**Kick-off: sterile vented 90 mm Petri dish**

Microbiology laboratories use our dishes once and throw them away. We need a clear, shallow round dish with a loose, overlapping lid, for hand plating and automatic filling. Plan for 20 million a year. It is a cheap product: material and production time decide whether we sell it.

**Must fit existing racks, fillers, counters and lids**
- Base: 85 to 91 mm outside, 13 to 20 mm high.
- Lid: 1 to 3 mm wider inside than the base, 6 to 10.5 mm high, 92.5 mm outside at most.

**Use**
- Normal fill is 20 ml of gel medium, even in depth within 1 mm.
- The central 70 mm must be clear to look through from above and below.
- Cultures must breathe with the lid on, however it is turned or pushed aside. Falling dust must have no straight way in.
- The lid comes free within 8 mm of lift, with under 0.1 N.
- Twenty filled dishes stack either way up, without sliding off or sticking together when wet.
- People lift shut dishes with gloved fingertips. A firm hand or gripper pinches either half with 10 N.

**Limits**
- Dish and lid together: 15 g at most.
- A sleeve of 20: 320 mm long at most.
- Service from -40 to +65 °C; medium is poured below 60 °C.
- Sterilised once by radiation, in the sleeve. It meets water and a brief wipe with 70% ethanol. No autoclave.

**Means**
We have clean-room moulding, sheet forming, blow moulding, film extrusion, printing, automatic assembly and packing. Outside we use toolmakers, resin suppliers, machining shops and contract irradiators.

# The design

**What twenty filled dishes ask for**

A dish of about 13.5 g with 20 ml of medium weighs some 33.5 g. Twenty make 0.67 kg, or 6.6 N, and I let the lowest dish carry all of it. The other load is the 10 N pinch. Everything else is about fit, air, clarity and plastic: one gram saved is 20 tonnes a year.

**Diameters, worked from the outside in**

The lid may be 92.5 mm outside, and its mouth 1 to 3 mm wider than the base. A 91 mm base is therefore impossible: even 1 mm of room and two 0.7 mm walls make the lid 93.4 mm.

I take a 90 mm mouth and 0.7 mm walls, so the lid is 91.4 mm outside. The base is 87.3 mm at the rim, 2.7 mm under the mouth. This is near the loose end on purpose. The skirt flares at 4° inside to lead the lid to the middle, so 1.35 mm of room a side at the mouth shrinks to 0.9 mm at the rim when shut. With only 1 mm of difference, less than 0.1 mm a side would remain, and the lid would rub.

**Height: plastic against fingers**

Each extra millimetre of base wall adds about 0.2 g (274 mm round × 0.75 mm × 1.05 mg/mm³), or 4 tonnes a year. The sleeve sets the upper limit: a 15 mm base would make 20 dishes slightly over 320 mm long. I stay just below that, with 14 mm plus a 0.7 mm standing ring, 14.7 mm in all.

The lid's skirt overlaps the base by 6.6 mm. That gives dust a long way up, and the lid still comes free within 8 mm. Between bench and skirt it leaves 8.1 mm for the fingertips, barely the height of a finger pad, which is about 8 mm. A 13.2 mm base would leave only 6.6 mm, and a dish of live culture could slip, or be picked up by its loose lid and drop. The 1.5 mm between the two costs about 0.3 g a dish, or 6 tonnes a year.

**Letting air in and keeping dust out**

A plain lid on a plain rim touches all round, and condensed water can seal it. Holes in the top would let dust fall straight in. So three small radial ribs under the top, 120° apart, hold it 0.3 mm off the rim. Air rises between skirt and wall, turns over the rim and enters through about 80 mm² (2π × 43 × 0.3, less the ribs). Three contacts all seat on a slightly uneven rim; a fourth might not.

The ribs must stay on the rim when the lid is pushed 0.9 mm aside. The flat of the rim then starts 42.05 mm from the lid's axis on the far side. The ribs are 3.5 mm long, counting the end sunk in the skirt, and their crests start at about 41.55 mm, so they still bear. Ribs 2 mm long would start at 43 mm and drop off.

No catch, hinge or seal is needed. Weight closes the lid, and the sleeve is the sterile barrier. While the dish is open, the lid can lean on the rim with one edge on the bench.

**A ring that stands inside a bead**

A flat floor on a flat lid would slide, scratch and stick when wet. The base gets a ring under its floor, 0.7 mm high on an 83.6 mm centreline. The lid gets a bead 0.5 mm high on an 88 mm centreline. In a stack the ring stands on the lid inside the bead, which stops it after about 1.5 mm. The ring is 0.2 mm higher, so the floor above stays clear of the bead.

Both ridges are split into two arcs with opposite gaps of about 19°, so air can enter and relieve suction between two dishes. Both lie near the edge, outside the view.

**Clear polystyrene, 0.7 mm thick**

Polycarbonate is clear and tougher, but costs more and offers heat resistance that nobody asks for. Polypropylene is hazy. Medical-grade crystal polystyrene is clear, cheap and stands one dose of radiation. It is brittle, breaking at about 2% strain, so corners are rounded: 0.5 mm outside, 0.3 mm inside.

Floor, top and walls add up to about 178 cm². At 0.7 mm they weigh 13.1 g; at 1 mm, 18.7 g, which is over the limit.

**Moulded from the edge**

Thermoforming handles thin cups well, but a formed sheet shows every rib as a dent on its other face, and its rims need trimming. Injection moulding forms solid ridges and finished rims in one step. A mould with eight bases and eight lids at about 4 s a shot gives 7,200 dishes an hour, so 20 million take about 2,800 hours.

A gate in the middle would cut the flow path to about 57 mm but mark the view. I feed each piece through a 1 mm valve gate in one gap of its ring or bead. The melt then runs about 98 mm, or 140 wall thicknesses, which calls for an easy-flow grade. The gate leaves a low pip, 0.1 mm short of the crest beside it, so that a small witness won't make the dish rock. The lid's pip sits in line with the bead, where the ring above can touch its flank after 1.25 mm of sliding, but can't stand on it.

The process also asks for:
- draft on every wall, 2° inside the base and 4° inside the lid, and 10° on the ridges;
- ring and bead cut into the cavities, ribs into the lid's core;
- a plain rim that a stripper ring can push;
- a 0.1 mm outward step round each wall, where a polished end insert can meet the wall ring. It widens toward the mouth, so the joint makes no undercut.

**From mould to sleeve**

There are no bought parts. A robot takes both pieces out in the clean room, sets the base down open side up and lowers the lid in any position. Twenty are stacked, sleeved, boxed and irradiated.

**Check against the brief**

- Volume: met by one such mould; even at 8 s a shot it needs only about 5,600 hours.
- Base size: met, 87.3 mm outside and 14.7 mm high.
- Lid size: met, 91.4 mm outside, 8.1 mm high with its bead, 2.7 mm wider inside than the base.
- Medium even within 1 mm: to be tested. 20 ml stands about 3.5 mm deep, but feeding from one edge may warp the floor, so the warp has to be worked out before the mould is cut.
- Clear centre: met, about 81 mm is free of ridges and gates.
- Air and dust: met for a single dry dish; the vents stay open at every turn and offset of the lid. Drying of the gel and bridging by water are to be tested. A press on the lid's edge between two ribs can tip it onto the rim.
- Lid removal: met when dry, 6.6 mm and 0.06 N. The pull of condensed water at the ribs is to be tested.
- Stack strength: to be tested. Three ribs on the 0.5 mm flat of the rim give 0.73 mm², so 9 MPa; if one rib took everything, 27 MPa, against about 42 MPa. Sag of the lid between ribs is the open question, to be worked out before release: 0.3 mm would bring it down onto the rim.
- Stack sliding and sticking: to be tested either way up, also wet. The bead stops each dish, but the play adds up, at worst to 19 × (1.5 + 0.9) = 46 mm, so tall stacks need straightening. That isn't settled: the bead must sit closer round the ring.
- Fingertip lifting: to be tested in gloves. The 8.1 mm under the skirt is barely a finger pad's height, and a dish of live culture that is picked up by its loose lid can still drop. If gloves slip, the skirt must be shortened; the lid may be as low as 6 mm.
- 10 N pinch: to be tested. I estimate 28 MPa at the lid's edge and about 2 mm of bending. The base's open rim, on a taller wall, still has to be worked out.
- Mass: met, about 13.5 g.
- Sleeve: met by the nominal stack, 19 × 15.7 + 16.2 = 315 mm. Whether the 5.5 mm left under 320 mm covers moulding tolerance and the film's closed ends isn't shown yet.
- Temperature, radiation and ethanol: to be tested, above all knocks at -40 °C.
- Cost: not costed. Resin (270 tonnes a year), mould hours, sleeves and irradiation must be priced before release.

One more risk sits at the gate. Filling 6.9 cm³ in 0.75 s through 1 mm shears the melt at about 94,000 /s, roughly twice the usual guidance. Any blush would lie at the edge, but the gate must still grow: about 1.4 mm brings the rate down to 34,000 /s. The model has 1 mm, and its pips must be resized to match.

design.py (build123d, millimetres) builds the pieces and their assembly, and ends with product, the parts list, where each made piece names the folder of its shop programs. Its other words: bodies: what moves as one, the first standing still; joints: a tree, each at 0 in the pose drawn; after: joints that move first; loose: taken away before the rest moves; stops: copies that meet at the end of a range; order: each copy with the way it comes from, and how far; show: about six seconds of the product at work; carries: the load of its use; yearly: how many are made in a year; spec: the ratings, loads, sizes and flows of such a product; turn: leaves its place by turning.

FILE: design.py
"""Sterile 90 mm vented Petri dish: a base and a loose lid, moulded in crystal polystyrene."""
from math import cos, radians, sin, sqrt, tan

from build123d import *


# Both pieces
MATERIAL = "PS medical"
WALL = 0.7  # floor, top and side walls
CORNER_R = 0.3  # inside corner
EDGE_R = 0.5  # outside corner
RIM_R = 0.2  # the edges that gloves, sealing film and the other half meet
CREST_R = 0.2  # ring and bead
ROOT_R = 0.2  # step, ring, bead and ribs
STEP = 0.1  # fine line round each wall, made as a step outside
GAP_ANGLE = 20  # two opposite air gaps in the ring and in the bead
GATE_D = 1  # face of the pip in one of the gaps, where the hot runner's valve gate feeds the piece
PIP_SHORT = 0.1
RIDGE_DRAFT = 10  # ring, bead, ribs and pips

# Base: dish 90 (85 to 91 outside, 13 to 20 high with its ring)
BASE_D = 87.3
BASE_H = 14  # without the ring; leaves fingertips 8.1 under the shut lid's skirt
BASE_DRAFT = 2
BASE_STEP_Z = 3
RING_D = 83.6
RING_W = 1
RING_H = 0.7  # under the floor
BASE_PIP_AT = 41.3

# Lid: dish 90 lid (1 to 3 wider inside than the base, 6 to 10.5 high)
LID_BORE = 90
LID_D = LID_BORE + 2 * WALL
LID_H = 7.6  # without the bead
LID_DRAFT = 4
LID_STEP_Z = 2.5
BEAD_D = 88
BEAD_W = 0.7
BEAD_H = 0.5  # lower than the ring that stands inside it in a stack
LID_PIP_AT = BEAD_D / 2
RIBS = 3
RIB_L = 3.5
RIB_W = 0.6
VENT = 0.3  # height of the ribs

LEAN = 11.7
LEAN_TOWARD = 155
BASE_TURN = 163
LID_TURN = -33

# Handling
HOVER = 20  # the lid's edge above the rim, once it is level
LIFT = 30
CARRY = 30
LID_N = 0.06  # weights
DISH_N = 0.13
STACK_N = 6.6  # twenty filled dishes
PINCH_N = 10  # a firm pinch, or a gripper's


def cup(diameter, height, draft, step_z):
    """A flat floor on z = 0 and a flared wall with a plain rim, rounded outside."""
    def bore(z):
        return diameter / 2 - WALL - (height - z) * tan(radians(draft))

    with BuildPart() as part:
        with BuildSketch(Plane.XZ) as section:
            Polygon((0, 0), (bore(0) + WALL, 0), (bore(step_z) + WALL, step_z), (bore(step_z) + WALL + STEP, step_z + STEP),
                    (diameter / 2, height), (bore(height), height), (bore(WALL), WALL), (0, WALL), align=None)
            for level, radius in ((-1, RIM_R), (2, ROOT_R), (1, CORNER_R), (0, EDGE_R)):
                fillet(section.vertices().group_by(Axis.Y)[level].sort_by(Axis.X)[-1], radius)
        revolve(axis=Axis.Z)
    return part.part


def with_stacking_ring(blank, diameter, width, height, pip_at):
    """Adds two round-ended arcs under a cup's floor, and the gate pip in their gap on +X."""
    with BuildPart() as part:
        add(blank)
        with BuildSketch():
            with BuildLine(mode=Mode.PRIVATE) as arc:
                CenterArc((0, 0), diameter / 2, GAP_ANGLE / 2, 180 - GAP_ANGLE)
            SlotArc(arc.edge(), width)
            mirror(about=Plane.XZ)
        extrude(amount=height, dir=(0, 0, -1), taper=RIDGE_DRAFT)
        fillet(part.edges().group_by(Axis.Z)[0], CREST_R)
        underside = part.faces().filter_by(Plane.XY).filter_by_position(Axis.Z, -0.01, 0.01)[0]
        fillet(underside.inner_wires().edges(), ROOT_R)
        pip_h = height - PIP_SHORT
        with Locations((pip_at, 0, -pip_h / 2)):
            Cone(GATE_D / 2, GATE_D / 2 + pip_h * tan(radians(RIDGE_DRAFT)), pip_h)
    return part.part


def make_base():
    return with_stacking_ring(cup(BASE_D, BASE_H, BASE_DRAFT, BASE_STEP_Z), RING_D, RING_W, RING_H, BASE_PIP_AT)


def make_lid():
    """Drawn lying on its top, mouth up."""
    with BuildPart() as lid:
        add(with_stacking_ring(cup(LID_D, LID_H, LID_DRAFT, LID_STEP_Z), BEAD_D, BEAD_W, BEAD_H, LID_PIP_AT))
        # Lead-in at the mouth
        fillet(lid.edges().group_by(Axis.Z)[-1].sort_by(SortBy.LENGTH)[0], RIM_R)
        # Vent ribs: they run into the skirt, and hold the top off the base's rim
        with BuildSketch(Plane.XY.offset(WALL)):
            with PolarLocations((LID_BORE - RIB_L) / 2, RIBS):
                SlotOverall(RIB_L, RIB_W)
        extrude(amount=VENT, taper=RIDGE_DRAFT)
        roots = lid.edges().filter_by(Plane.XY).filter_by_position(Axis.Z, WALL - 0.01, WALL + 0.01)
        fillet(roots.filter_by(lambda edge: edge.length < RIB_L), ROOT_R)
    return lid.part


RIM_Z = RING_H + BASE_H
lean = radians(LEAN)
mouth_z = (LID_D / 2 - RIM_R) * sin(lean) + RIM_R * (1 - cos(lean))
uphill = (RIM_Z - mouth_z) / sin(lean)
aside = sqrt((BASE_D / 2 - RIM_R) ** 2 - (LID_BORE / 2 + RIM_R) ** 2 + uphill**2) + uphill * cos(lean)
toward = Rot(0, 0, LEAN_TOWARD)
mouth = toward * Location((aside, 0, mouth_z), (0, LEAN, 0))

# There is no hinge: the hand bears the lid's whole weight up along an arc until it is level over the base, then lowers it onto its ribs
rise = RIM_Z + HOVER - mouth_z
arc_centre = toward * Pos((aside - rise / tan(lean / 2)) / 2, 0, mouth_z + (rise - aside / tan(lean / 2)) / 2)
OVERLAP = LID_H - WALL - VENT
SHUT = -(HOVER + OVERLAP)
across = list((toward * Pos(0, -1, 0)).position)
lid_grip = list((mouth * Pos(0, LID_D / 2, 1)).position)  # across the lean, where both fingers clear the base
grip_z = (RIM_Z - OVERLAP) / 2  # fingertips, midway between the bench and the shut lid's skirt
base_grip = [0, -BASE_D / 2 + (RIM_Z - grip_z) * tan(radians(BASE_DRAFT)) - STEP, grip_z]  # just above the step

if __name__ == "__main__":
    assembly = Compound(children=[
        Location((0, 0, RING_H), (0, 0, BASE_TURN)) * make_base(),  # Base-1
        mouth * Rot(0, 0, LID_TURN) * Location((0, 0, LID_H), (180, 0, 0)) * make_lid(),  # Lid-1
    ])

product = {
    "name": "Sterile vented Petri dish, 90 mm",
    "yearly": 20_000_000,
    "pieces": {
        "Base": {"folder": "base", "material": MATERIAL, "finish": "clear"},
        "Lid": {"folder": "lid", "material": MATERIAL, "finish": "clear"},
    },
    "bodies": {"base": ["Base-1"], "lid": ["Lid-1"]},
    # it lifts right off, and when shut it turns all round and shifts 0.9 mm each way
    "joints": [{"name": "lid", "type": "turn-slide", "on": "base", "moves": "lid", "loose": True,
                "at": list(arc_centre.position), "axis": [0, 0, 1], "about": across,
                "range": {"slide": [SHUT, LIFT], "turn": [0, LEAN]}, "after": {"lid.turn": LEAN}}],
    "stops": [{"joint": "lid.slide", "at": SHUT, "between": ["Lid-1", "Base-1"]}],
    "order": [{"put": ["Base-1"]}, {"put": ["Lid-1"], "from": [0, 0, 1], "travel": CARRY}],
    "show": [
        {"move": {"lid.turn": LEAN}, "seconds": 1.4},
        {"move": {"lid.slide": SHUT}, "seconds": 1.4},
        {"move": {"lid.slide": SHUT}, "seconds": 1},
        {"move": {"lid.slide": 0}, "seconds": 1.1},
        {"move": {"lid.turn": 0}, "seconds": 1.2},
    ],
    "carries": [{"on": ["Lid-1"], "newtons": STACK_N}],
    "spec": {
        "mates": [["Base-1", "dish 90"], ["Lid-1", "dish 90 lid"]],
        # Ethanol is a brief wipe at 70%, not a filling
        "wetted": ["Base-1", "Lid-1"], "meets": ["water", "ethanol"], "range_c": [-40, 65], "grams": 13.5,
        # A pinch is two opposite forces; one of each pair is given
        "loads": [{"on": "Base-1", "newtons": PINCH_N, "way": [0, 1, 0], "at": base_grip},
                  {"on": "Lid-1", "newtons": PINCH_N, "way": across, "at": lid_grip},
                  # One rib's share of the stack, on the rim
                  {"on": "Base-1", "newtons": STACK_N / RIBS, "way": [0, 0, -1], "at": [(BASE_D - WALL) / 2, 0, RIM_Z]}],
        "acts": [
            {"act": "carry the leaning lid over the base", "joint": "lid.turn", "from": 0, "to": LEAN, "grip": "Lid-1", "at": lid_grip, "hold": "Base-1",
             "by": ["weight"], "curve": [[0, LID_N], [LEAN, LID_N]], "source": "worked"},
            {"act": "lower the lid onto its ribs", "joint": "lid.slide", "from": 0, "to": SHUT, "grip": "Lid-1", "at": lid_grip, "hold": "Base-1",
             "by": ["weight"], "curve": [[0, -LID_N], [SHUT, -LID_N]], "source": "worked"},
            # The dish, now shut and empty, is lifted off a bench or a stack by the wall below the skirt
            {"act": "lift", "mate": "bench", "grip": "Base-1", "at": base_grip,
             "by": ["weight"], "curve": [[0, DISH_N], [CARRY, DISH_N]], "source": "worked"},
            {"act": "plate lid", "joint": "lid.slide", "from": SHUT, "to": LIFT, "grip": "Lid-1", "at": lid_grip, "hold": "Base-1",
             "by": ["weight"], "curve": [[SHUT, LID_N], [LIFT, LID_N]], "source": "worked"},
        ],
    },
}
